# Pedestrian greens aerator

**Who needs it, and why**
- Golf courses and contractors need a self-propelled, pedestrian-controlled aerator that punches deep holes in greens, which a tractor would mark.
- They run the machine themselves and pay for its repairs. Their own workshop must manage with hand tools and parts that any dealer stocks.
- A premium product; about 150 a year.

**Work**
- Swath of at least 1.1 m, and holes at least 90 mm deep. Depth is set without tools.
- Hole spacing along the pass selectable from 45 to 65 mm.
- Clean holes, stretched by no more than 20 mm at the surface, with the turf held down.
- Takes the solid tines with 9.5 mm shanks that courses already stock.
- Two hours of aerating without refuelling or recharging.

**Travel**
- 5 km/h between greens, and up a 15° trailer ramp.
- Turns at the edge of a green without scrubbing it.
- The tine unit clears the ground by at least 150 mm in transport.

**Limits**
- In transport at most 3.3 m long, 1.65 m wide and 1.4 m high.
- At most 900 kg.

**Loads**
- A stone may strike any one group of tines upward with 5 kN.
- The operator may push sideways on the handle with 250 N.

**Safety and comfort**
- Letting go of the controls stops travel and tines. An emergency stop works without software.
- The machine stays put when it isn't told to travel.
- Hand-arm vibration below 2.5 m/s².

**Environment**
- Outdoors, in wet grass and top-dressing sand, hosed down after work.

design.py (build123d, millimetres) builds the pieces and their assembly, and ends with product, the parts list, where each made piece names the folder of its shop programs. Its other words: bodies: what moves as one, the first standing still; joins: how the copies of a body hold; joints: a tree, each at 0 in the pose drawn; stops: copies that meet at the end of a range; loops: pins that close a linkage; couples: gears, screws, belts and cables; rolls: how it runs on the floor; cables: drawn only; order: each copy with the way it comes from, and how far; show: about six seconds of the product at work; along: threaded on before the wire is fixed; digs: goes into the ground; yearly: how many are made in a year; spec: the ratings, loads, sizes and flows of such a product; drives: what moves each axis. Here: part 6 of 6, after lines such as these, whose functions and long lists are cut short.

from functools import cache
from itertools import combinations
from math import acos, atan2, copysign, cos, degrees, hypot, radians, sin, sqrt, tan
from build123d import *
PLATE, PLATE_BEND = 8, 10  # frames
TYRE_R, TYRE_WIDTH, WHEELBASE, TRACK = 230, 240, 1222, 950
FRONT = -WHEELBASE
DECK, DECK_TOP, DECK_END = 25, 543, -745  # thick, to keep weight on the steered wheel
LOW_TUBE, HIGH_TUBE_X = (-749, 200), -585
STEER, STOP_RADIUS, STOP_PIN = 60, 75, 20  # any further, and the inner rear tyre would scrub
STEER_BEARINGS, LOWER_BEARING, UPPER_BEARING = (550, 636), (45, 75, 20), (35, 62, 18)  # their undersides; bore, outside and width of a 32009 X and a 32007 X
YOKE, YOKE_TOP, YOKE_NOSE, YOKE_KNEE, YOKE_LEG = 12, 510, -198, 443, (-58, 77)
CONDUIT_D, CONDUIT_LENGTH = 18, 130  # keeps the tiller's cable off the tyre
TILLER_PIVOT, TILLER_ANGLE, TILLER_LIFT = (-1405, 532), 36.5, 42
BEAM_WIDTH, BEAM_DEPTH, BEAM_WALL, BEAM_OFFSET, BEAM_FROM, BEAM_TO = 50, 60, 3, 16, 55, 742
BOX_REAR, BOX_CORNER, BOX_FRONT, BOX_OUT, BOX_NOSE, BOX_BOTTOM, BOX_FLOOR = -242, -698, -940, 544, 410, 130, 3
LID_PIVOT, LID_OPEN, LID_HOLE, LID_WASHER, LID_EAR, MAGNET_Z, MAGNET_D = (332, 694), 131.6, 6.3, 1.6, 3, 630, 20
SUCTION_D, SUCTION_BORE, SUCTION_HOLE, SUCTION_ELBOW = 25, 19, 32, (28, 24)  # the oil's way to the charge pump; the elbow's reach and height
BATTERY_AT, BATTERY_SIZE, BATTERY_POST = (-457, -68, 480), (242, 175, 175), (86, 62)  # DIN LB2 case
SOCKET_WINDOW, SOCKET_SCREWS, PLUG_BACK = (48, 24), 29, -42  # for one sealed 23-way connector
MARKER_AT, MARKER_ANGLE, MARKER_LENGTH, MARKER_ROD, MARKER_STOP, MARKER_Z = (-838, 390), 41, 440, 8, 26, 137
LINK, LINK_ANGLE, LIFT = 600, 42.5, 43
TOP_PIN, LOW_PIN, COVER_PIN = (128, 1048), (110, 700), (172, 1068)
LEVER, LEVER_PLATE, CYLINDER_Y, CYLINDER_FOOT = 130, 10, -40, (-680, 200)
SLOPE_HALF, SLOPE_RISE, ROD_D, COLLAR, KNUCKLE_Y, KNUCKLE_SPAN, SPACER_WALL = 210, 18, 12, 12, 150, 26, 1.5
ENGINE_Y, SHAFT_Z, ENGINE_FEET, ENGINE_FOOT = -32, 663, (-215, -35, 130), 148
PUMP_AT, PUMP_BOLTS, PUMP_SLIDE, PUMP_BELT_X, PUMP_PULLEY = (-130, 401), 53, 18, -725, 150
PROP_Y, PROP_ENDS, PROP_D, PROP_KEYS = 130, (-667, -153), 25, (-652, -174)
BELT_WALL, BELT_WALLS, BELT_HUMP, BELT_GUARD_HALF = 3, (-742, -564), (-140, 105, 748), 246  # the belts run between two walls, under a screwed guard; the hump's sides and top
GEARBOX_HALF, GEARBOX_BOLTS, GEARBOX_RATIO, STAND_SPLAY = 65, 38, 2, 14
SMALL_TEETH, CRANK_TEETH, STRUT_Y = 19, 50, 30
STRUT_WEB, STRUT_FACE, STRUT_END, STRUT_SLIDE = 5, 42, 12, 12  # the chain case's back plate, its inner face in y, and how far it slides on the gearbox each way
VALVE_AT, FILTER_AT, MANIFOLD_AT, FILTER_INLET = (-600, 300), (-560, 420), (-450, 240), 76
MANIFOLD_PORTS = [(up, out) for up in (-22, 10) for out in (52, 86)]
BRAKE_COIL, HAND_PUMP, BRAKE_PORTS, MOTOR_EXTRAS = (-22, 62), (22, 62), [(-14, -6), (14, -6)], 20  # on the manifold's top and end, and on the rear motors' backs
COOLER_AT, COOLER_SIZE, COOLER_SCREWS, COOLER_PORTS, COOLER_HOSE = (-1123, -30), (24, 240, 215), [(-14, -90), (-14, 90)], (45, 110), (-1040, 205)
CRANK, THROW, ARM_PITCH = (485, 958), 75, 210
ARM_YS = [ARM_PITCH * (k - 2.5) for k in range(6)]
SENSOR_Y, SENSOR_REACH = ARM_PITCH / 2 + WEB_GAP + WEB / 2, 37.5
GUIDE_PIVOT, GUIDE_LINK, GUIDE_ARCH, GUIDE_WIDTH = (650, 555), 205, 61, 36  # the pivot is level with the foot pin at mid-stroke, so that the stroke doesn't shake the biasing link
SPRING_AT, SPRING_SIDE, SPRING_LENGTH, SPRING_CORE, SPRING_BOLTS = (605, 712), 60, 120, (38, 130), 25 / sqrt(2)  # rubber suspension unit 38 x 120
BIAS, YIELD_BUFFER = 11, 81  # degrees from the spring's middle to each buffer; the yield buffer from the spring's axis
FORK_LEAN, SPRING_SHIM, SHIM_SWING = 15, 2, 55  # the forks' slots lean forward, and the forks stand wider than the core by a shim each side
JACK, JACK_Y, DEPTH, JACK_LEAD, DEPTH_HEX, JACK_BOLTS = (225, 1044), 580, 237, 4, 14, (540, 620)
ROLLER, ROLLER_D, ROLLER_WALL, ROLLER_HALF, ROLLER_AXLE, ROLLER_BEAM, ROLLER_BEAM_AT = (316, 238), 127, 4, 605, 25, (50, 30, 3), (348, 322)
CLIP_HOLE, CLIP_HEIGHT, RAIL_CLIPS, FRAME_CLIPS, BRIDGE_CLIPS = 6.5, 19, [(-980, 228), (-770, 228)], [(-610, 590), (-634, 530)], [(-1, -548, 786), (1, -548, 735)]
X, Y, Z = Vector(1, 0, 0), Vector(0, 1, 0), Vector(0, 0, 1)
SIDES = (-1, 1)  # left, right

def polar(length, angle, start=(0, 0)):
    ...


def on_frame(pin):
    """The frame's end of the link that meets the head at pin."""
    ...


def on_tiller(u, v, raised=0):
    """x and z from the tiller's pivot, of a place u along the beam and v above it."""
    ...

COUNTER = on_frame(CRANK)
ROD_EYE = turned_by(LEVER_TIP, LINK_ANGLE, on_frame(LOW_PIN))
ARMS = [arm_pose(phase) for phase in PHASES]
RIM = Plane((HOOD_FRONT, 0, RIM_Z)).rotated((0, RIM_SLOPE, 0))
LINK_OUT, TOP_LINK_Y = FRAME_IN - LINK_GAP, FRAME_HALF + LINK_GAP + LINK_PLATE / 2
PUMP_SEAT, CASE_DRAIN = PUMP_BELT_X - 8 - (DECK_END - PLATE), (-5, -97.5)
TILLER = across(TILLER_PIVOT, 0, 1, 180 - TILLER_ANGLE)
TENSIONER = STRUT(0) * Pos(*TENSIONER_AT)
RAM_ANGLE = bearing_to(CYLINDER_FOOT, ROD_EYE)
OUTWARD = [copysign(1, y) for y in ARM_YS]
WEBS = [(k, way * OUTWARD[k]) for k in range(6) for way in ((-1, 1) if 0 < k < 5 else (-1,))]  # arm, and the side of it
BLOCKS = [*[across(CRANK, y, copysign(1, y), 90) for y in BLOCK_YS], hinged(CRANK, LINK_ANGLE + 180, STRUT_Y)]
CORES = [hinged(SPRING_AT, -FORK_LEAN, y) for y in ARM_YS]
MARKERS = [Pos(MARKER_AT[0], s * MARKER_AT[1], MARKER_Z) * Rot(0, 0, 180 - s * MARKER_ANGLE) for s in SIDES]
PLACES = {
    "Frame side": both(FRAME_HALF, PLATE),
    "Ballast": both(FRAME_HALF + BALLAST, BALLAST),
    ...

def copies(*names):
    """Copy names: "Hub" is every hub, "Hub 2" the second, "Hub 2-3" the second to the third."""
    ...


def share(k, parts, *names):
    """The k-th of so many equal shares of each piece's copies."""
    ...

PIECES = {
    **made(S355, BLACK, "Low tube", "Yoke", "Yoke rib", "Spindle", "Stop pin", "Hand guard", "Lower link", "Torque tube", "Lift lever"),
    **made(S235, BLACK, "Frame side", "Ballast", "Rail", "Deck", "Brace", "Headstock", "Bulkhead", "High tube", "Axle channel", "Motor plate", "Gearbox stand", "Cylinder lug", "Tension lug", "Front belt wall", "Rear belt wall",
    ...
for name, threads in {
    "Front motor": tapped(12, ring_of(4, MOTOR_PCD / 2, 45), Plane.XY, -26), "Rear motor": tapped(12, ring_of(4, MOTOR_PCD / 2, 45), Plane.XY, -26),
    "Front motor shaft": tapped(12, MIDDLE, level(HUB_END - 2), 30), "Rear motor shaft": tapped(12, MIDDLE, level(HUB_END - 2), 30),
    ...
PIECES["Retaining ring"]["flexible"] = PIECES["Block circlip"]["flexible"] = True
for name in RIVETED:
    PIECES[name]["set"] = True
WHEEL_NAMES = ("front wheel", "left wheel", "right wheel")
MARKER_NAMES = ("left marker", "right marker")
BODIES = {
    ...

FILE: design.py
    **{f"guide {k + 1}": share(k, 6, "Guide link", "Pivot sleeve 1-12", "Thrust washer", "Guide bolt", "Guide nut") for k in range(6)},
    **{f"bias {k + 1}": share(k, 6, "Biasing link", "Strike plate", "Link screw", "Rubber spring") + [f"Pivot bearing-{2 * k + 2}"] for k in range(6)},
    "carrier": copies("Jack leg", "Left carrier", "Right carrier", "Carrier screw", "Roller beam", "Finger bar", "Foot screw", "Foot nut", "Turf plate", "Turf screw", "Flange unit", "Flange bolt", "Flange washer", "Flange nut"),
    "roller": copies("Roller tube", "Roller axle", "Roller disc", "Flange ring", "Ring screw 2-3"),
    "depth crank": copies("Jack pinion", "Depth shaft", "Crank sleeve", "Handle hub", "Handle arm", "Handle spacer", "Handle screw", "Handle grip", "Small washer 2", "Small screw 2"),
    "left jack screw": copies("Jack screw 1"), "right jack screw": copies("Jack screw 2"),
    **{name: share(k, 2, "Marker plate", "Marker rod", "Friction washer", "Finger clip") + [copies("Left finger", "Right finger")[k]] for k, name in enumerate(MARKER_NAMES)},
    "left lid": copies("Left lid", "Lid ear 1"), "right lid": copies("Right lid", "Lid ear 2"),
}


def joined(how, to, *names):
    """Each copy to one piece, or to the copy that stands in the same place in its row."""
    ones, others = copies(*names), copies(*to.split(", "))
    return [[c, others[k * len(others) // len(ones)], how] for k, c in enumerate(ones)]


def between_both(sides, *names):
    return [[c, side, "weld"] for c in copies(*names) for side in copies(*sides.split(", "))]


JOINS = [
    *between_both("Frame side", "Deck", "Brace", "Bulkhead", "Low tube", "High tube", "Axle channel", "Battery tray", "Front belt wall", "Rear belt wall"), *between_both("Deck, Brace", "Headstock"), *between_both("Deck, Low tube", "Bulkhead"),
    *joined("weld", "Frame side", "Ballast"), *joined("weld", "Frame side", "Rail"), *joined("weld", "Frame side", "Cover post 1-4"), *joined("weld", "Rail", "Cover bracket"), *joined("weld", "Axle channel", "Motor plate", "Gearbox stand"),
    *joined("weld", "Low tube", "Cylinder lug"), *joined("weld", "Deck", "Tension lug"),
    *joined("weld", "Yoke", "Yoke rib", "Conduit", "Hose guard", "Spindle", "Hinge cheek", "Stop pin"), *between_both("Hinge cheek", "Buffer seat"), *joined("press", "Hinge cheek", "Tiller bush"),
    *joined("press", "Headstock", "Lower cup", "Lower seal", "Steering cup", "Steering seal"),
    *joined("weld", "Battery tray", "Shaft guard"), *joined("weld", "Strut web", "Strut end", "Case post"), *joined("press", "Gearbox", "Fork bush"),
    *between_both("Torque tube", "Lower link", "Lift lever"), *joined("press", "Lower link", "Link bush 1-2"), *joined("press", "Lower link", "Link bush 3-4"),
    *between_both("Top beam, Rear beam", "Head side"), *between_both("Top beam", "Mast"), *joined("weld", "Head side", "Stub tube"), *joined("weld", "Mast", "Stub tube"), *joined("weld", "Mast", "Panel stay"),
    *joined("weld", "Rear beam", "Spring lug", "Tie lug"), *joined("weld", "Stop bar", "Spring lug"), *joined("weld", "Head side", "Cover post 5-10"),
    *joined("weld", "Left head panel, Right head panel", "Hood keeper"), *joined("weld", "Biasing link", "Strike plate"),
    *joined("press", "Bearing block", "Main outer ring"), *joined("press", "Journal 1-2, Sprocket journal, Journal 3-4, Sprocket journal", "Main inner ring"),
    *joined("press", "Tine arm", "Arm outer ring"), *joined("press", "End pin 1, Crank pin, End pin 2", "Arm inner ring"),
    *joined("press", "Bearing block 1-5", "Block dowel"),
    *[[web, shaft, "press"] for web, (k, side) in zip(copies("Crank web"), WEBS)
      for shaft in (copies("End pin 1", "Crank pin", "End pin 2")[k], copies("Journal 1-2", "Sprocket journal", "Journal 3-4")[k - (side < 0)])],
    *joined("press", ", ".join(f"Tine arm {k}, Biasing link {k}" for k in range(1, 7)), "Pivot bearing"),
    *joined("weld", "High tube, Stub tube", "Tube sleeve"), *joined("weld", "Tiller beam", "Beam sleeve"),
    *between_both("Left carrier, Right carrier", "Roller beam", "Finger bar"), *between_both("Roller tube, Roller axle", "Roller disc"), *joined("weld", "Handle hub", "Handle arm"),
    *between_both("Left cover, Right cover", "Cover roof", "Nose plate"), *joined("weld", "Left box wall, Right box wall", "Left box floor", "Right box floor"),
    *joined("weld", "Left box floor, Right box floor", "Left marker bracket", "Right marker bracket"), *joined("weld", "Left lid, Right lid", "Lid ear"),
    *joined("crimp", "Tiller beam", "Rivet nut 1-5"), *joined("crimp", "Rear beam", "Apron nut", "Hood nut"), *joined("crimp", "Cover bracket", "Rivet nut 6-9"),
    *joined("weld", "Marker plate", "Marker rod"), *joined("press", "Marker rod", "Left finger", "Right finger"), *joined("clamp", "Left finger, Right finger", "Finger clip"),
    *joined("glue", "Tank strap", "Strap pad"), *joined("solder", "Controller board", "Controller socket"),
    *joined("weld", "Tank", "Filler cap"), *joined("weld", "Tank", "Dip pipe"), *joined("weld", "Tank", "Fuel gauge", "Suction pipe"),
    *joined("snap", "Bulkhead, Rear belt wall", "Grommet", "Loom grommet"), *joined("snap", "Frame side", "Hose grommet"), *joined("snap", "Frame side", "Blanking plug", "Suction grommet"),
    *joined("press", "Rail 1", "Cable clip 1-2"), *joined("press", "Frame side 1", "Cable clip 3-4"), *joined("press", "Bridge", "Cable clip 5-6"),  # their fir-tree barbs are drawn as a plain stem
]


def place(point, y=0):
    return [point[0], y, point[1]]


def hinge(name, on, at, axis=(0, 1, 0), moves=None, **more):
    return {"name": name, "type": "hinge", "on": on, "moves": moves or name, "at": list(at), "axis": list(axis), **more}


def pin(first, second, point, y=0):
    return {"between": [first, second], "at": place(point, y), "axis": [0, 1, 0]}


def pin_in_slot(slotted, pinned, point, y=0):
    """The slot runs along the lift's links."""
    return {**pin(slotted, pinned, point, y), "type": "slot", "along": place(polar(1, LINK_ANGLE))}


AT_REST = {f"bias {k + 1}": 0 for k in range(6)}  # the springs centre the biasing links between their buffers
JOINTS = [
    hinge("steering", "frame", (FRONT, 0, STEER_BEARINGS[0]), Z, range=[-STEER, STEER], holds_by="hand"),
    # upright, the plunger latches the tiller in the right cheek; its pin's stroke is no joint here
    hinge("tiller", "steering", place(TILLER_PIVOT), range=[0, TILLER_LIFT], holds_by="hand"),
    hinge("front wheel", "steering", (FRONT, 0, TYRE_R), -Y), *[hinge(name, "frame", (0, s * TRACK / 2, TYRE_R), -Y) for name, s in zip(WHEEL_NAMES[1:], SIDES)],
    # at work the valve presses the head down, and the roller carries it: the further the jacks are wound out, the sooner it lands
    hinge("lift", "frame", place(on_frame(LOW_PIN)), moves="lift frame", range=[0, LIFT], after={"depth": DEPTH}), hinge("head", "lift frame", place(LOW_PIN)),
    *[hinge(name, "frame", place(on_frame(TOP_PIN), s * TOP_LINK_Y)) for name, s in (("left top link", -1), ("right top link", 1))],
    hinge("sloping cover", "frame", place(on_frame(COVER_PIN))), hinge("barrel", "frame", place(CYLINDER_FOOT, CYLINDER_Y)),
    {"name": "ram", "type": "slide", "on": "barrel", "moves": "ram", "at": place(ROD_EYE, CYLINDER_Y), "axis": place(polar(1, RAM_ANGLE)), "range": [-100, 0]},
    hinge("crank", "head", place(CRANK), after=AT_REST), hinge("strut", "head", place(CRANK, STRUT_Y)),
    *[hinge(f"arm {k + 1}", "crank", place(ARMS[k][0], ARM_YS[k])) for k in range(6)], *[hinge(f"guide {k + 1}", f"arm {k + 1}", place(ARMS[k][1], ARM_YS[k])) for k in range(6)],
    # each biasing link swings forward while its tines stand in the ground, and back on its spring while they are out
    *[hinge(f"bias {k + 1}", "head", place(SPRING_AT, ARM_YS[k]), range=[-BIAS, BIAS], holds_by=[f"Rubber spring-{k + 1}", f"Spring core-{k + 1}"]) for k in range(6)],
    hinge("countershaft", "frame", place(COUNTER, PROP_Y)), hinge("prop shaft", "frame", (HIGH_TUBE_X, PROP_Y, COUNTER[1]), X),
    hinge("engine shaft", "frame", (DECK_END, ENGINE_Y, SHAFT_Z), X), hinge("pump shaft", "frame", (DECK_END, *PUMP_AT), X),
    hinge("strut idler", "strut", TENSIONER.position),
    {"name": "depth", "type": "slide", "on": "head", "moves": "carrier", "at": place(JACK), "axis": [0, 0, 1], "range": [0, DEPTH], "holds_by": ["Jack screw-1", "Jack leg-1"]},
    hinge("depth crank", "head", place(JACK)), *[hinge(name, "head", place(JACK, s * JACK_Y), Z) for name, s in (("left jack screw", -1), ("right jack screw", 1))],
    hinge("roller", "carrier", place(ROLLER)),
    *[hinge(name, "frame", MARKERS[k].position, Z * -s, range=[-MARKER_ANGLE, 90 - MARKER_ANGLE], holds_by=[f"Friction washer-{k + 1}", bracket + " marker bracket-1"])
      for k, (name, s, bracket) in enumerate(zip(MARKER_NAMES, SIDES, ("Left", "Right")))],
    # the lids turn stiffly on nylon washers, lean past centre on the silver cover when open, and are kept shut by their magnets
    *[hinge(name, "frame", (BOX_REAR, s * LID_PIVOT[0], LID_PIVOT[1]), X * s, range=[0, LID_OPEN], holds_by="hand") for name, s in (("left lid", -1), ("right lid", 1))],
]
STOPS = [
    *[{"joint": "steering", "at": s * STEER, "between": ["Stop pin-1", "Deck-1"]} for s in SIDES],
    {"joint": "tiller", "at": 0, "between": ["Tiller beam-1", "Buffer-1"]}, {"joint": "tiller", "at": TILLER_LIFT, "between": ["Tiller lug-1", "Yoke-1"]},
    {"joint": "lift", "at": 0, "between": ["Cylinder rod-1", "Cylinder barrel-1"]},
    *[{"joint": "depth", "at": end, "between": ["Jack leg-1", "Jack-1"]} for end in (0, DEPTH)],
    *[{"joint": f"bias {k}", "at": end, "between": [f"{piece}-{k}" for piece in pair]} for k in range(1, 7) for end, pair in ((-BIAS, ("Strike plate", "Rest buffer")), (BIAS, ("Biasing link", "Link buffer")))],
    *[{"joint": hand.lower() + " lid", "at": end, "between": [hand + " lid-1", hand + stop]} for hand in ("Left", "Right") for end, stop in ((0, " box wall-1"), (LID_OPEN, " cover-1"))],
    *[{"joint": name, "at": end, "between": [f"Marker rod-{k + 1}", bracket + " marker bracket-1"]} for k, (name, bracket) in enumerate(zip(MARKER_NAMES, ("Left", "Right"))) for end in (-MARKER_ANGLE, 90 - MARKER_ANGLE)],
]
LOOPS = [
    pin("left top link", "head", TOP_PIN, -TOP_LINK_Y), pin("right top link", "head", TOP_PIN, TOP_LINK_Y), pin_in_slot("sloping cover", "head", COVER_PIN, KNUCKLE_Y),
    pin_in_slot("strut", "frame", COUNTER, STRUT_FACE + STRUT_WEB / 2),
    pin("ram", "lift frame", ROD_EYE, CYLINDER_Y), *[pin(f"guide {k + 1}", f"bias {k + 1}", GUIDE_PIVOT, ARM_YS[k]) for k in range(6)],
]
COUPLES = [
    {"follows": "countershaft", "drive": "crank", "between": ["Small sprocket-1", "Crank sprocket-1"], "belt": "Crank chain-1"},
    {"follows": "prop shaft", "drive": "countershaft", "ratio": GEARBOX_RATIO, "between": ["Gearbox input-1", "Gearbox output-1"], "unit": True},
    {"follows": "engine shaft", "drive": "prop shaft", "between": ["Clutch rotor-1", "Prop pulley-1"], "belt": "Clutch belt-1"},
    {"follows": "pump shaft", "drive": "engine shaft", "between": ["Pump pulley-1", "Engine pulley-1"], "belt": "Pump belt-1"},
    # the tensioner's roller runs on the chain's back, and so turns the other way; nothing is crossed
    {"follows": "strut idler", "drive": "crank", "between": ["Tensioner roller-1", "Crank sprocket-1"], "belt": "Crank chain-1", "crossed": True},
    {"follows": "left jack screw", "drive": "depth", "ratio": 360 / JACK_LEAD, "between": ["Jack screw-1", "Jack leg-1"], "unit": True},
    {"follows": "right jack screw", "drive": "depth", "ratio": 360 / JACK_LEAD, "between": ["Jack screw-2", "Jack leg-2"], "unit": True},
    {"follows": "depth crank", "drive": "left jack screw", "ratio": 1, "between": ["Jack pinion-1", "Jack screw-1"], "unit": True},
]
DRIVES = [
    # the front motor is in series with the rear pair: rated, they share the pump's 140 bar as 60 and 80; at peak one of them has it all
    {"joint": "front wheel", "by": ["Front motor-1", "Front motor shaft-1"], "rated": 260, "peak": 610, "speed": 390},
    *[{"joint": name, "by": [f"Rear motor-{k}", f"Rear motor shaft-{k}"], "rated": 180, "peak": 310, "speed": 390, "brake": True} for k, name in enumerate(WHEEL_NAMES[1:], 1)],
    {"joint": "lift", "by": ["Cylinder barrel-1", "Cylinder rod-1"], "rated": 2400, "peak": 3000, "speed": 25, "brake": True},
    # the engine drives the crank through its clutch and brake, and also the pumps that feed the four drives above
    {"joint": "crank", "by": ["Engine block-1", "Engine shaft-1"], "rated": 210, "peak": 300, "speed": 2800, "brake": True},
]


def put(way, travel, *names):
    """One step a copy, each from that way."""
    return [{"put": [c], "from": list(way), "travel": travel} for c in copies(*names)]


def fit(travel, *names, axis=Z):
    """Each copy along an axis of its own, from its head's side; a negative travel comes from the other side."""
    steps = []
    for c in copies(*names):
        piece, k = c.rsplit("-", 1)
        steps.append({"put": [c], "from": list(Plane(PLACES[piece][int(k) - 1]).from_local_coords(axis * copysign(1, travel)) - PLACES[piece][int(k) - 1].position), "travel": abs(travel)})
    return steps


def by_way_of(path, steps):
    """The last of the steps comes in several moves."""
    return [*steps[:-1], {"put": steps[-1]["put"], "path": [list(move) for move in path]}]


def then(moves, steps):
    """Each step's way goes on by these moves."""
    return [by_way_of([Vector(step["from"]) * step["travel"], *moves], [step])[0] for step in steps]


def whole(way, travel, *names):
    """The parts of a bought unit."""
    return [{"put": copies(*names), "from": list(way), "travel": travel}]


def aside(name, way, travel, *steps):
    return [{"group": name, "steps": [step for some in steps for step in some]}, {"put": ["@" + name], "from": list(way), "travel": travel}]


def with_bearing(k):
    """A bearing block with its bearing and circlip, onto the shaft from the side that it stands on."""
    return put(Z, 10, f"Bearing block {k}"), whole(Plane(BLOCKS[k - 1]).z_dir, 30, f"Main outer ring {k}", f"Main inner ring {k}"), fit(30, f"Block circlip {k}")


def throw(k):
    """One throw of the crankshaft with its arm, built outward from the sprocket."""
    side, n, last = int(OUTWARD[k]), k + 1, k in (0, 5)
    out, inner = Y * side, WEBS.index((k, -side)) + 1
    near, far = (2 * k + 2, 2 * k + 1)[::-side]
    crank_pin = f"End pin {1 + k // 5}" if last else f"Crank pin {k}"
    steps = [
        *aside(f"throw {n}", out, 60, put(Z, 10, f"Crank web {inner}"), put(out, 30, crank_pin), fit(40, f"Pin washer {inner}", f"Pin screw {inner}")),
        *fit(80, f"Journal washer {inner}", f"Journal screw {inner}"), *put(out, 80, f"Pin spacer {near}"),
        *aside(f"arm {n}", out, 140, put(Z, 10, f"Tine arm {n}"), *[whole(-Y, 90, f"Arm outer ring {2 * k + j}", f"Arm inner ring {2 * k + j}") for j in (1, 2)],
               fit(90, f"Retaining ring {n}", f"Pivot bearing {2 * k + 1}")),
        *put(out, 80, f"Pin spacer {far}"),
    ]
    if last:
        return steps + fit(80, f"Pin washer {11 + k // 5}", f"Pin screw {11 + k // 5}")
    near, far = (2 * k, 2 * k - 1)[::-side]
    return [
        *steps, *aside(f"journal {k}", out, 100, put(Z, 10, f"Crank web {inner + 1}"), put(out, 30, f"Journal {k}"), fit(40, f"Journal washer {inner + 1}", f"Journal screw {inner + 1}")),
        *fit(160, f"Pin washer {inner + 1}", f"Pin screw {inner + 1}"), *put(out, 160, f"Journal spacer {near}"),
        *aside(f"block {k}", out, 120, *with_bearing(k + (k > 2))), *put(out, 90, f"Journal spacer {far}"),
    ]


def biasing_link(k):
    """With its spring and both bolts, it goes up into its forks; then the shims go in."""
    pair, down = f"{2 * k - 1}-{2 * k}", Vector(place(polar(1, -90 - FORK_LEAN)))
    bolts = [aside(f"spring bolt {n}", -Y, 170, put(Z, 10, f"Spring bolt {n}"), fit(-175, f"Spring washer {n}")) for n in (2 * k - 1, 2 * k)]
    link = aside(f"biasing link {k}", down, 70, put(Z, 10, f"Biasing link {k}"), fit(30, f"Strike plate {k}"), fit(130, f"Pivot bearing {2 * k}"), whole(-Y, 130, f"Rubber spring {k}", f"Spring core {k}"),
                 fit(30, "Link screw " + pair), *bolts)
    swing = {"at": list((CORES[k - 1] * Pos(0, SPRING_BOLTS)).position), "axis": list(Y), "angle": SHIM_SWING}
    shims = [{"put": [c], "turn": swing, "path": [place(polar(70, -90 - FORK_LEAN - SHIM_SWING)), list(Y * -15 * s), list(Z * -300)]} for c, s in zip(copies("Spring shim " + pair), SIDES)]
    return [*by_way_of([down * 70, Z * -200], link), *shims, *fit(20, f"Spring washer {2 * k + 11}-{2 * k + 12}"), *fit(24, "Spring nut " + pair)]


def tine_set(k):
    """A holder gets its tines on the bench."""
    fours, down = f"{4 * k - 3}-{4 * k}", fit(-200, f"Tine holder {k}", axis=Y)[0]["from"]
    return aside(f"tine set {k}", down, 200, put(Z, 10, f"Tine holder {k}"), fit(60, "Tine " + fours), fit(20, "Tine screw " + fours))


def wheel(k, way):
    fours = f"{4 * k - 3}-{4 * k}"
    return [*fit(50, "Motor screw " + fours), *fit(200, f"Hub {k}", f"End washer {k}", f"End screw {k}"), *whole(way, 300, f"Rim {k}", f"Tyre {k}"), *fit(130, "Wheel bolt " + fours)]


def wound(*names):  # the endless belts are slipped over their pulleys with engine and pump slid in, and the chain is closed by its link
    return [{"put": [c], "in_place": "wound"} for c in copies(*names)]


ALONG_TILLER, ALONG_LINKS, OFF_LINKS, UNDER_LINKS = place(on_tiller(1, 0)), place(polar(1, LINK_ANGLE)), place(polar(1, LINK_ANGLE + 90)), place(polar(1, LINK_ANGLE - 90))
ORDER = [
    # the frame, welded
    *put(Z, 10, "Frame side 1"), *put(Y, 600, "Deck", "Low tube", "Bulkhead", "High tube", "Battery tray", "Front belt wall", "Rear belt wall"), *put(Z, 200, "Tube sleeve 1-2", "Headstock", "Brace"), *put(-Z, 200, "Axle channel"), *put(Y, 100, "Frame side 2"),
    *put(Z, 450, "Rail", "Cover bracket", "Gearbox stand", "Tension lug", "Shaft guard"), *put(-Z, 100, "Cylinder lug"), *fit(60, "Motor plate", "Cover post 1-4"), *put(-Y, 100, "Ballast 1"), *put(Y, 100, "Ballast 2"),
    *fit(30, "Cable clip 1-2", "Rivet nut 6-9", "Loom grommet", "Hose grommet", "Blanking plug", "Suction grommet"), *then([Z * 400], fit(90, "Cable clip 3-4")),
    # lift
    *by_way_of([Z * -250, X * -240, Z * -500], aside("lift frame", -Z, 500, put(Z, 10, "Torque tube"), put(-Y, 320, "Lift lever 2", "Lift lever 1", "Lower link 1", "Link bush 1", "Link bush 3"),
                                                      put(Y, 40, "Lower link 2", "Link bush 2", "Link bush 4"))),
    *put(-Z, 200, "Shim pack 1-2"), *fit(60, "Lift pin 1-2", "Lift washer 1-2", "Lift nut 1-2"),
    # engine, pump and drive line
    *whole(Z, 250, "Plummer block", "Plummer ring"), *fit(110, "Plummer bolt", "Plummer nut"),
    *aside("prop shaft", X, 700, put(Z, 10, "Prop shaft"), put(-Z, 30, "Prop key 2"), put(X, 60, "Coupling")),
    *fit(40, "Ring screw 1"), *put(-X, 90, "Prop spacer"), *put(-Z, 100, "Prop key 1"), *put(-X, 50, "Prop pulley"), *fit(40, "End washer 5", "End screw 5"),
    *whole(X, 150, "Gearbox", "Gearbox input", "Gearbox output"), *fit(40, "Gearbox screw", "Coupling screw"),
    *by_way_of([X * 40, Z * 300], put(X, 40, "Oil cooler")), *then([X * -300], fit(40, "Cooler screw")),
    *by_way_of([Y * 50, X * -40, Y * -70, Z * 400], aside("tension screw", Y, 50, put(Z, 10, "Tension screw"), put(-Y, 50, "Tension nut"))),
    *by_way_of([Z * 30, Y * 4, Z * 400], aside("engine", Z, 400, whole(Z, 10, "Engine block", "Engine shroud", "Air cleaner", "Oil cap", "Silencer", "Heat shield", "Engine shaft"), fit(120, "Engine pulley"),
                                               whole(X, 200, "Clutch rotor", "Clutch coil"), fit(150, "Clutch screw", "End washer 4", "End screw 4"))),
    *fit(60, "Engine washer", "Engine screw"),
    *whole(-X, 500, "Pump", "Pump shaft"), *then([Z * -450], fit(75, "Pump washer", "Pump bolt")), *then([Z * -100], fit(16, "Pump nut")), *fit(30, "Grommet"),
    *then([Z * -400], fit(80, "Pump pulley")), *fit(60, "Small washer 1", "Small screw 1"), *wound("Pump belt", "Clutch belt"),
    *by_way_of([Z * 62, Y * 620], put(Z, 62, "Belt guard")), *fit(30, "Belt guard screw"),
    *put(-Y, 70, "Fork bush", "Small sprocket", "End washer 6", "End screw 6"),
    *aside("cylinder", -Z, 200, whole(Z, 10, "Cylinder barrel", "Cylinder rod"), fit(50, "Pivot sleeve 13-14")), *fit(75, "Cylinder bolt", "Cylinder nut"),
    *put(-Z, 400, "Valve block", "Oil filter", "Manifold"), *fit(40, "Hydraulics screw", "Lift lock"),
    # steering and wheels
    *whole(-Z, 60, "Lower cup", "Lower cone"), *put(-Z, 40, "Lower seal"), *whole(Z, 60, "Steering cup", "Steering cone"), *put(Z, 40, "Steering seal"),
    *aside("yoke", -Z, 250, put(Z, 10, "Yoke"), put(Z, 80, "Spindle", "Hinge cheek", "Buffer seat", "Stop pin"), put(-Y, 60, "Hose guard"), put(Y, 300, "Yoke rib"), put(-Z, 60, "Conduit"), put(-Y, 30, "Tiller bush 1"), put(Y, 30, "Tiller bush 2"),
           fit(30, "Buffer", "Cheek screw"), whole(Y, 300, "Front motor", "Front motor shaft"), wheel(1, Y)),
    *put(Z, 60, "Spindle spacer", "Lock nut"),
    *whole(-Y, 100, "Rear motor 1", "Rear motor shaft 1"), *wheel(2, -Y), *whole(Y, 100, "Rear motor 2", "Rear motor shaft 2"), *wheel(3, Y),
    # the head, on a bench
    *by_way_of([Vector(ALONG_LINKS) * 120, X * 400], aside("head", X, 400,
           put(Z, 10, "Top beam"), put(Z, 100, "Mast"), put(-X, 300, "Stub tube", "Panel stay"), put(X, 80, "Tube sleeve 3-6"), put(-Y, 60, "Head side 1"), put(X, 100, "Rear beam"), put(Y, 60, "Head side 2"),
           put(-Z, 100, "Spring lug"), put(-Z, 100, "Tie lug"), fit(-60, "Stop bar"), fit(40, "Rest buffer", "Link buffer", "Cover post 5-10", "Apron nut", "Hood nut"), fit(100, "Crank sensor", "Sensor nut"),
           by_way_of([Z * -10, (-35, 0, -80), (-10, 0, -40), Z * -170, (-35, 0, -300)], aside("crankshaft", -Z, 600, put(Z, 10, "Sprocket journal"), put(Z, 30, "Crank key"), put(Y, 120, "Crank sprocket"),
                 aside("middle block", -Y, 80, *with_bearing(3)), aside("strut block", Y, 80, *with_bearing(6)), fit(60, "Web spacer"), *[throw(k) for k in (2, 3, 1, 4, 0, 5)], put(Z, 30, "Block dowel"))),
           fit(100, "Block screw"), put(-X, 450, "Beam tie"), fit(40, "Tie bolt"), fit(25, "Tie nut"),
           *[biasing_link(k) for k in range(1, 7)], fit(40, "Pivot sleeve 1-12", "Thrust washer"),
           *[by_way_of([Y * (60 if k % 2 else -60), Z * -300], put(-Z, 300, f"Guide link {k}")) for k in range(1, 13)], fit(70, "Guide bolt", "Guide nut"),
           *[tine_set(k) for k in range(1, 7)], fit(60, "Holder screw"),
           *[whole(-Z, 600, f"Jack {k}", f"Jack pinion {k}", f"Jack screw {k}", f"Jack leg {k}") for k in (1, 2)], fit(90, "Jack bolt"), fit(25, "Jack nut"),
           put(-Y, 1400, "Depth shaft"), fit(25, "Small washer 2", "Small screw 2"), put(-Y, 100, "Crank sleeve"),
           aside("carrier", -Z, 200, put(Z, 10, "Roller beam"), put(-Y, 100, "Left carrier"), put(-Z, 60, "Finger bar"), put(Y, 100, "Right carrier"), put(-Z, 30, "Turf plate"), fit(50, "Turf screw", "Carrier screw", "Flange bolt"),
                 aside("roller", -Z, 150, put(Z, 10, "Roller axle"), fit(100, "Roller disc"), put(Y, 1350, "Roller tube")),
                 whole(-Y, 60, "Flange unit 1", "Flange ring 1"), whole(Y, 60, "Flange unit 2", "Flange ring 2"), fit(40, "Flange washer", "Flange nut", "Ring screw 2-3")),
           fit(50, "Foot screw"), fit(18, "Foot nut"),
           aside("strut", -Vector(ALONG_LINKS), 400, put(Z, 10, "Strut web"), fit(-30, "Strut end"), fit(30, "Case post"), whole(-Y, 40, "Tensioner", "Tensioner roller"), fit(30, "Tensioner screw")),
           then([Y * -150, Vector(ALONG_LINKS) * -400], fit(40, "Strut screw")))),
    *put(-Z, 100, "Shim pack 5-6"), *fit(60, "Lift pin 5-6", "Lift washer 5-6", "Lift nut 5-6"),
    *wound("Crank chain"), *by_way_of([Y * -90, X * -300, Z * 700], put(-Y, 90, "Chain case")), *fit(30, "Post screw"),
    *aside("sloping cover", OFF_LINKS, 200, put(Z, 10, "Sloping cover"), put(UNDER_LINKS, 60, "Knuckle", "Slide knuckle"), fit(30, "Knuckle screw", "Cover grip", "Grip bolt", "Grip nut")),
    *put(UNDER_LINKS, 45, "Rod spacer"), *put(OFF_LINKS, 60, "Collar"), *put(-Y, 600, "Cover rod"), *fit(20, "Collar screw"),
    *fit(70, "Shim pack 3-4", "Shim pack 7-8"), *put(-Y, 100, "Top link 1"), *put(Y, 100, "Top link 2"), *fit(70, "Lift pin 3-4", "Lift pin 7-8"), *fit(28, "Lift washer 3-4", "Lift washer 7-8", "Lift nut 3-4", "Lift nut 7-8"),
    # tanks, electrics and bodywork
    *put(Z, 300, "Battery"), *then([Y * 20, Z * 200], put(Z, 180, "Battery strap")), *fit(30, "Strap screw 5-6", "Strap nut 5-6"),
    *aside("bridge", Z, 100, put(Z, 10, "Bridge"),
           aside("controller", -Y, 60, put(Z, 10, "Controller case"),
                 aside("soldered board", Y, 40, put(Z, 10, "Controller board"), whole(Y, 40, "Controller socket", "Controller plug")), put(Y, 40, "Board screw", "Case seal")),
           fit(60, "Fuse box", "Key switch", "Switch nut", "Case screw", "Case nut", "Socket screw", "Cable clip 5-6")),
    *fit(150, "Bridge screw"),
    *[step for k, (hand, s) in enumerate((("Left", -1), ("Right", 1)), 1) for step in (
        *aside(hand + " box", Y * s, 300, put(Z, 10, hand + " box wall"), put(-Z, 100, hand + " box floor", hand + " marker bracket"),
               fit(-30, f"Catch {k}"), fit(30, f"Catch screw {2 * k - 1}-{2 * k}", f"Bracket screw {k}"),
               aside(hand + " marker", -Z, 60, put(Z, 10, f"Marker plate {k}"), put(-Z, 50, f"Marker rod {k}"), put(Z, 40, f"Friction washer {k}"),
                     aside(hand + " tip", Plane(PLACES["Finger clip"][k - 1]).z_dir, 50, put(Z, 10, hand + " finger"), fit(-30, f"Finger clip {k}"))),
               put(-Z, 80, f"Marker bolt {k}"), put(Z, 50, f"Marker spring {k}", f"Marker washer {k}", f"Marker nut {k}")),
        *fit(30, f"Box screw {4 * k - 3}-{4 * k}"), *then([Z * 600], fit(60, f"Floor screw {3 * k - 2}-{3 * k}")),
        *put(Z, 600, f"Tank {k}", f"Filler cap {k}"), *aside(hand + " strap", Z, 600, put(Z, 10, f"Tank strap {k}"), put(-Z, 320, f"Strap pad {k}")))],
    *put(Z, 600, "Dip pipe", "Fuel gauge", "Suction pipe"), *fit(30, "Strap screw 1-4", "Strap nut 1-4"),
    *by_way_of([X * -150, Z * 450], put(-X, 150, "Nose skirt")), *fit(40, "Skirt screw"), *fit(20, "Lid washer"),
    *[step for k, hand in enumerate(("Left", "Right"), 1) for step in aside(hand + " lid", Z, 250, put(Z, 10, hand + " lid"), put(-Z, 40, f"Lid ear {k}"))],
    *fit(30, "Lid screw"), *then([Y * 50, Z * 400], fit(100, "Lid nut 1-2")), *then([Y * -50, Z * 400], fit(100, "Lid nut 3-4")),
    *aside("engine cover", Z, 400, put(Z, 10, "Cover roof"), put(-Y, 100, "Left cover"), put(Y, 100, "Right cover"), put(-X, 60, "Nose plate"), put(-Z, 150, "Grille"), fit(30, "Grille screw", "Grille nut", "Cover rivet")),
    *fit(30, "Cover screw"), *put(X, 60, "Apron", "Apron screw"),
    *[step for k, (hand, s) in enumerate((("Left", -1), ("Right", 1)), 1) for step in
      aside(hand + " panel", Y * s, 450, put(Z, 10, hand + " head panel"), put(-X, 30, f"Hood keeper {k}"), put(Y * s, 30, f"Stripe {k}"), fit(20, f"Trim rivet {3 * k - 2}-{3 * k}"))],
    *fit(30, "Panel screw", "Panel bolt"), *by_way_of([RIM.x_dir * 10.5, Z * 550], put(Z, 550, "Hood")), *fit(30, "Hood sleeve", "Hood washer", "Hood screw"),
    *put(Y, 80, "Tiller sleeve"),
    *aside("tiller", ALONG_TILLER, 150, put(Z, 10, "Tiller beam"), fit(60, "Beam sleeve"), put(-Y, 30, "Tiller lug"), put(Y, 30, "Latch lug"), fit(100, "Lug bolt", "Lug nut", "Plunger", "Rivet nut 1-5", "Loom screw"),
           whole(ALONG_TILLER, 130, "Tiller head", "Body switch", "Left wing", "Right wing", "Left rocker", "Right rocker", "Left button", "Right button", "Left pitch button", "Right pitch button", "Stop button"),
           fit(40, "Grip screw", "Hand guard", "Guard screw")),
    *put(-Y, 30, "Pivot plate"), *fit(100, "Tiller bolt", "Tiller nut"),
    *aside("depth handle", -Y, 60, put(Z, 10, "Handle hub"), put(-Y, 30, "Handle arm", "Handle grip"), put(Y, 50, "Handle spacer")), *fit(60, "Handle screw"),
]


def port(copy, point, way):
    """A terminal or a hose tail: where it is on that copy, and which way the lead leaves it."""
    piece, k = copy.rsplit("-", 1)
    frame = Plane(PLACES[piece][int(k) - 1])
    return next((name for name, some in BODIES.items() if copy in some), "frame"), frame.from_local_coords(point), frame.from_local_coords(way) - frame.origin


def lead(d, finish, start, *rest):
    """From port to port, through clips, and through places: (x, y, z) or ((x, y, z), way) on the frame, or (body, x, y, z)."""
    *middle, end = rest
    middle = [("frame", Vector(p[0]), p[1]) if len(p) == 2 else p for p in middle]
    stations = [start, *[p if isinstance(p[1], Vector) else (p[0] if len(p) == 4 else "frame", Vector(p[-3:]), None) for p in middle], (*end[:2], end[2] * -1)]
    through = []
    for k, (body, at, way) in enumerate(stations):
        if way is None:
            come, go = at - stations[k - 1][1], stations[k + 1][1] - at
            way = (come.normalized() * go.length + go.normalized() * come.length).normalized()
        through.append([body, list(at), list(way)])
    return {"d": d, "finish": finish, "through": through}


def clip(k):
    return port(f"Cable clip-{k}", (0, 0, CLIP_HEIGHT), -X)


def grommet(name, u=0, v=0, way=-1):
    return port(name, (u, v, BELT_WALL / 2 if "Loom" in name else PLATE / 2), Z * way)


def socket(column, row):
    """The leads leave the controller's plug in five columns, front to rear, and two rows."""
    return port("Controller plug-1", (9 * column, 5 * row, PLUG_BACK), -Z)


def fuse(u, v):
    return port("Fuse box-1", (u, v, 0), -Z)

def manifold(way, k):
    return port("Manifold-1", (60 * way, *MANIFOLD_PORTS[k]), X * way)


def in_beam(u, v):
    return "tiller", *(TILLER * Pos(u, v)).position


# Supply: one 12 V rail, from the 60 Ah battery and the engine's 20 A alternator, through the 30 A main fuse and the key switch.
#   starter, 150 A: battery cables of 25 mm2, switched by its own solenoid     engine harness, 20 A: alternator, starter relay, ignition and fuel solenoid, to the fuse box
#   controller, all on one keyed plug: coils behind a 15 A fuse, 10 A at most (clutch, brake, one pump coil, one lift coil); logic, sensors and stop loop behind a 1 A fuse; an MCP1792 gives 3.3 V, 0.1 A
#   stop loop: stop button and body switch, normally closed, in the tiller cable; it feeds the engine's stop relay and two 30 A relays in the fuse box, whose contacts feed every coil in series,
#     so that opening it centres the pump, sets both kinds of brake and stops the engine without software
#   safety relays: the controller earths their coils one each, on Q7 and Q8; at key-on it closes each alone, so that a welded one makes the coil rail live, and it will not start
#   read-back: the controller reads all six outputs; one that is low while switched off (a shorted switch, a chafed lead) drops both relays
#   hold-to-run: the sprung travel wings close a contact of their own, whose core runs past the plug to the clutch relay in the fuse box; that relay feeds the clutch from the coil rail,
#     so that letting go brakes the crank without software; the clutch then stays off until its button is pressed again
#   tiller head: travel, lift, clutch and hole pitch demands by CAN, in the tiller cable
#   three wheel motors: hoses from the pump through the manifold; the pump's two 1.5 A coils on Q1 and Q2, ramped at 0.5 m/s2, and slowed when the rear wheels' speeds show a turn
#   rear brakes: on, unless the manifold's 1.5 A brake valve on Q6 passes charge pressure to them, which it does only while travel is asked for; its hand pump frees them for towing
#   lift cylinder: hoses from the lift valve; its two 1.5 A coils on Q3 and Q4, one to raise and one to press down; with both off, its seat valves hold the head
#   crankshaft: the engine, through the 4 A clutch and brake on Q5; it runs only with the head lowered and the wings held, and with the head lowered the wheels run only with it, at the speed that gives the hole pitch;
#     the head waits just above the turf until the crank turns at 430 rpm, and rises if it turns slower, since the biasing links swing in time with it
#   sensors, each on its own lead and input: crank and both rear wheels, 12 V PNP pulses; the cylinder's position, 0 to 10 V
# Where no clip is drawn, leads and hoses are tied to each other and to the cover's rods; the ties are left out
WIRE, LIVE, HOSE = "black rubber", "red plastic", "black rubber"
POST, HEIGHT, CONDUIT_Z = BATTERY_POST, BATTERY_SIZE[2], YOKE_TOP - YOKE - CONDUIT_D / 2
CABLES = [
    lead(9, LIVE, port("Battery-1", (-POST[0], POST[1], HEIGHT + 16), Z), ((-556, -160, 708), -X), ((-735, -172, 702), -X), port("Engine block-1", (-90, -150, -55), X)),
    lead(9, WIRE, port("Battery-1", (POST[0] + 9, POST[1], HEIGHT + 8), X), (-522, 85, 680), ((-573, 135, 704), -X), ((-710, 154, 712), -X), port("Engine block-1", (-25, 124, -12), Y)),
    lead(6, LIVE, port("Battery-1", (9 - POST[0], POST[1], HEIGHT + 8), X), (-512, -90, 680), (-470, 80, 725), fuse(0, 24)),
    lead(7, WIRE, fuse(20, -10), (-430, 0, 762), socket(1, 1)),
    lead(6, WIRE, port("Key switch-1", (0, 0, -34), -Z), (-520, 20, 770), fuse(-25, -15)),
    lead(8, WIRE, fuse(10, 8), (-463, 169, 741), clip(6), (-660, 180, 712), ((-765, 168, 698), -X), port("Engine block-1", (-70, 124, -3), Y)),
    lead(6, WIRE, socket(-1, -1), (-466, -134, 720), (-490, -167, 678), (-515, -205, 655), grommet("Loom grommet-1", 2, 4), (-650, -195, 650), port("Clutch coil-1", (0, 68, 44), Y)),
    lead(6, WIRE, socket(-2, -1), (-478, -135, 719), (-497, -171, 681), (-516, -218, 667), grommet("Loom grommet-1", -4.5, 0), clip(3), (-680, -240, 505), grommet("Grommet-1"), (-825, -210, 470), port("Pump-1", (-35, 70, -80), -X)),
    lead(6, WIRE, socket(0, -1), (-452, -131, 718), (-470, -166, 671), (-508, -209, 646), grommet("Loom grommet-1", 2, -4), (-608, -226, 590), clip(4), (-642, -232, 440), port("Valve block-1", (22, 90, 40), Y)),
    lead(5, WIRE, port("Valve block-1", (22, 72, 58), Z), (-612, -182, 372), (-588, -182, 372), port("Valve block-1", (-22, 72, 58), Z)),
    lead(5, WIRE, socket(0, 1), (-442, -110, 772), (-400, -30, 760), (-345, 50, 670), (-290, 92, 632), ("sloping cover", -180, 100, 722), ("sloping cover", 80, 100, 960), ("head", 185, 110, 1045), ("head", 270, 125, 1095),
         ("head", 420, SENSOR_Y, 1175), ("head", 475, SENSOR_Y, 1160), port("Crank sensor-1", (0, 0, 14), Z)),
    lead(7, WIRE, socket(-1, 1), (-474, -133, 783), (-491, -140, 798), clip(5), (-650, -203, 750), clip(2), clip(1), (-1110, -208, 720), (-1185, -100, 748), (-1215, -25, 745), ("steering", FRONT, 0, 700), ("steering", FRONT, 0, 660),
         ("steering", FRONT - 3, 0, 560), ("steering", FRONT + 4, 0, 516), ("steering", FRONT - 28, 0, 485), ("steering", FRONT - 62, 0, 491), ("steering", FRONT - 185, 0, CONDUIT_Z), ("steering", -1420, 0, 491),
         in_beam(37, -22), in_beam(58, -2), in_beam(110, 0), in_beam(200, 2), port("Tiller head-1", (BEAM_TO - 92, BEAM_OFFSET, 0), -X)),
    # brake valve, cylinder and wheel sensors: down behind the battery
    lead(5, WIRE, socket(-2, 1), (-456, -95, 752), (-385, -40, 745), (-352, 10, 640), (-352, 30, 490), (-400, 110, 430), (-465, 195, 365), port("Manifold-1", (BRAKE_COIL[0], 80, BRAKE_COIL[1]), Y)),
    lead(5, WIRE, socket(1, -1), (-430, -125, 735), (-365, -90, 690), (-352, -70, 600), (-356, -55, 480), (-450, -40, 400), (-560, -40, 315), port("Cylinder barrel-1", (110, 40, 0), Y)),
    lead(5, WIRE, socket(2, -1), (-412, -128, 742), (-355, -100, 695), (-342, -70, 600), (-345, -20, 470), (-360, 40, 330), (-290, 110, 225), (-120, 130, 204), (-55, 124, 204), (-10, 50, 200), (0, -150, 210), port("Rear motor-1", (0, -MOTOR_EXTRAS, -22), -Z)),
    lead(5, WIRE, socket(2, 1), (-405, -128, 755), (-348, -90, 705), (-334, -60, 600), (-336, -5, 470), (-348, 60, 335), (-270, 150, 272), (-100, 215, 260), (-30, 240, 256), port("Rear motor-2", (0, -MOTOR_EXTRAS, -22), -Z)),
    # hoses: traction, brakes, lift, cooler, oil tank and fuel
    lead(16, HOSE, port("Pump-1", (76, -30, -70), X), (-800, 30, 350), (-720, 90, 305), (-610, 165, 232), manifold(-1, 1)),
    lead(16, HOSE, port("Pump-1", (76, -30, -125), X), (-840, 70, 340), (-740, 150, 295), (-620, 205, 225), manifold(-1, 0)),
    *[lead(16, HOSE, manifold(1, k), (-200, y, z), (-110, y - 10, z), (x - 26, 219 + x, (z + TYRE_R) / 2), port("Rear motor-2", (x, 0, -22), -Z)) for k, y, z, x in ((0, 205, 218, -15), (2, 200, 250, 15))],
    *[lead(16, HOSE, manifold(1, k), (-200, 168, z), (-80, 150, z), (x, 70, z), (x, -150, TYRE_R), port("Rear motor-1", (x, 0, -22), -Z)) for k, z, x in ((1, 218, -15), (3, 250, 15))],
    # the front motor's pair hangs in a loop, which the steering draws out
    *[lead(16, HOSE, manifold(-1, k), (-610, y + 55, 255), (-680, y + 48, 335), (-760, y + 52, 350), (-860, y + 78, 290), (-945, y + 70, 310), (-965, y + 10, 410), (-975 - x, y - 110, 485), (-1050 - x, -115 + x, 494), ("steering", -1150, -185 + x, 488), ("steering", FRONT - x, -176, 420),
           ("steering", FRONT - x, -174, 320), port("Front motor-1", (-x, -19, -22), -Y)) for k, y, x in ((2, 150, 15), (3, 115, -15))],
    lead(8, HOSE, port("Manifold-1", (*BRAKE_PORTS[0], 116), Z), (-430, 100, 238), (-300, 100, 248), (-120, 131, 236), (-55, 126, 236), (-30, 60, 266), (0, -150, 258), port("Rear motor-1", (0, MOTOR_EXTRAS, -22), -Z)),
    lead(8, HOSE, port("Manifold-1", (*BRAKE_PORTS[1], 116), Z), (-406, 112, 222), (-300, 150, 195), (-100, 205, 192), (-25, 238, 200), port("Rear motor-2", (0, MOTOR_EXTRAS, -22), -Z)),
    lead(8, HOSE, port("Manifold-1", (BRAKE_COIL[0], 42, 22), Y), (-462, 245, 355), (-468, 247, 403), port("Oil filter-1", (56, 0, 20), X)),
    lead(12, HOSE, port("Pump-1", (76, 20, -70), X), (-790, 15, 405), (-700, 5, 365), (-630, -90, 330), port("Valve block-1", (22, 18, 86), Z)),
    lead(12, HOSE, port("Valve block-1", (-22, 18, 86), Z), (-545, -80, 336), (-438, 70, 398), (-428, 180, 445), port("Oil filter-1", (56, 0, 48), X)),
    lead(12, HOSE, port("Valve block-1", (22, -12, 86), Z), (-623, -84, 294), port("Cylinder barrel-1", (52, 44, 0), Y)),
    lead(12, HOSE, port("Valve block-1", (-22, -12, 86), Z), (-560, -115, 294), (-492, -55, 288), port("Cylinder barrel-1", (210, 44, 0), Y)),
    # the charge pump draws through 19 mm all the way from the tank
    lead(SUCTION_D, HOSE, port("Oil filter-1", (0, 0, 104), Z), ((-677, 46, 420), -X), ((-761, 63, 421), -X), port("Pump-1", (76, 20, -125), X)),
    lead(SUCTION_D, HOSE, port("Suction pipe-1", (-SUCTION_ELBOW[0], 0, SUCTION_ELBOW[1]), -X), ((-681, 336, 446), (-3, -3, -1)), grommet("Suction grommet-1"), ((-682, 214, 428), (5, -5, -1)),
         port("Oil filter-1", (-56, 0, FILTER_INLET), -X)),
    lead(12, HOSE, port("Pump-1", (76, *CASE_DRAIN), X), (-860, 50, 392), (-915, 170, 420), (-1015, 212, 470), (*COOLER_HOSE, DECK_TOP - DECK / 2), (-1070, 185, 580), port("Oil cooler-1", (COOLER_SIZE[0] / 2, COOLER_SIZE[1] / 2 + 16, COOLER_PORTS[0]), Y)),
    lead(12, HOSE, port("Oil cooler-1", (COOLER_SIZE[0] / 2, COOLER_SIZE[1] / 2 + 16, COOLER_PORTS[1]), Y), (-1085, 200, 648), (-980, 222, 640), ((-872, 218, 635), X),
         grommet("Hose grommet-2", way=1), (-740, 345, 615), (-600, 360, 560), port("Dip pipe-2", (0, 0, 30), Z)),
    lead(9, HOSE, port("Dip pipe-1", (0, 0, 30), Z), (-590, -465, 545), (-750, -375, 615), grommet("Hose grommet-1"), port("Engine block-1", (-72, -124, -10), -Y)),
]

product = {
    "name": "Pedestrian greens aerator", "yearly": 150,
    "pieces": PIECES, "bodies": BODIES, "joins": JOINS, "joints": JOINTS, "stops": STOPS, "loops": LOOPS, "couples": COUPLES, "drives": DRIVES, "cables": CABLES, "order": ORDER,
    "rolls": {"along": [-1, 0, 0], "wheels": [[name, f"Tyre-{k}"] for k, name in enumerate(WHEEL_NAMES, 1)]},
    "digs": copies("Tine"),
    "show": [{"move": {"depth": DEPTH}, "seconds": 1}, {"move": {"lift": LIFT}, "seconds": 1}, {"move": {"crank": 1080, "roll": 300, **AT_REST}, "seconds": 2.5, "steady": True},
             {"move": {"lift": 0}, "seconds": 1}, {"move": {"steering": 45, "tiller": 20}, "seconds": 1}],
    "spec": {"size": [3000, 1480, 1270], "grams": 843000, "volts": 12,
             "loads": [{"joint": "crank", "newton_metres": 210}, {"on": "Tine holder-2", "newtons": 5000, "way": [0, 0, 1]}, {"on": "Tiller head-1", "newtons": 250, "way": [0, 1, 0]}]},
}
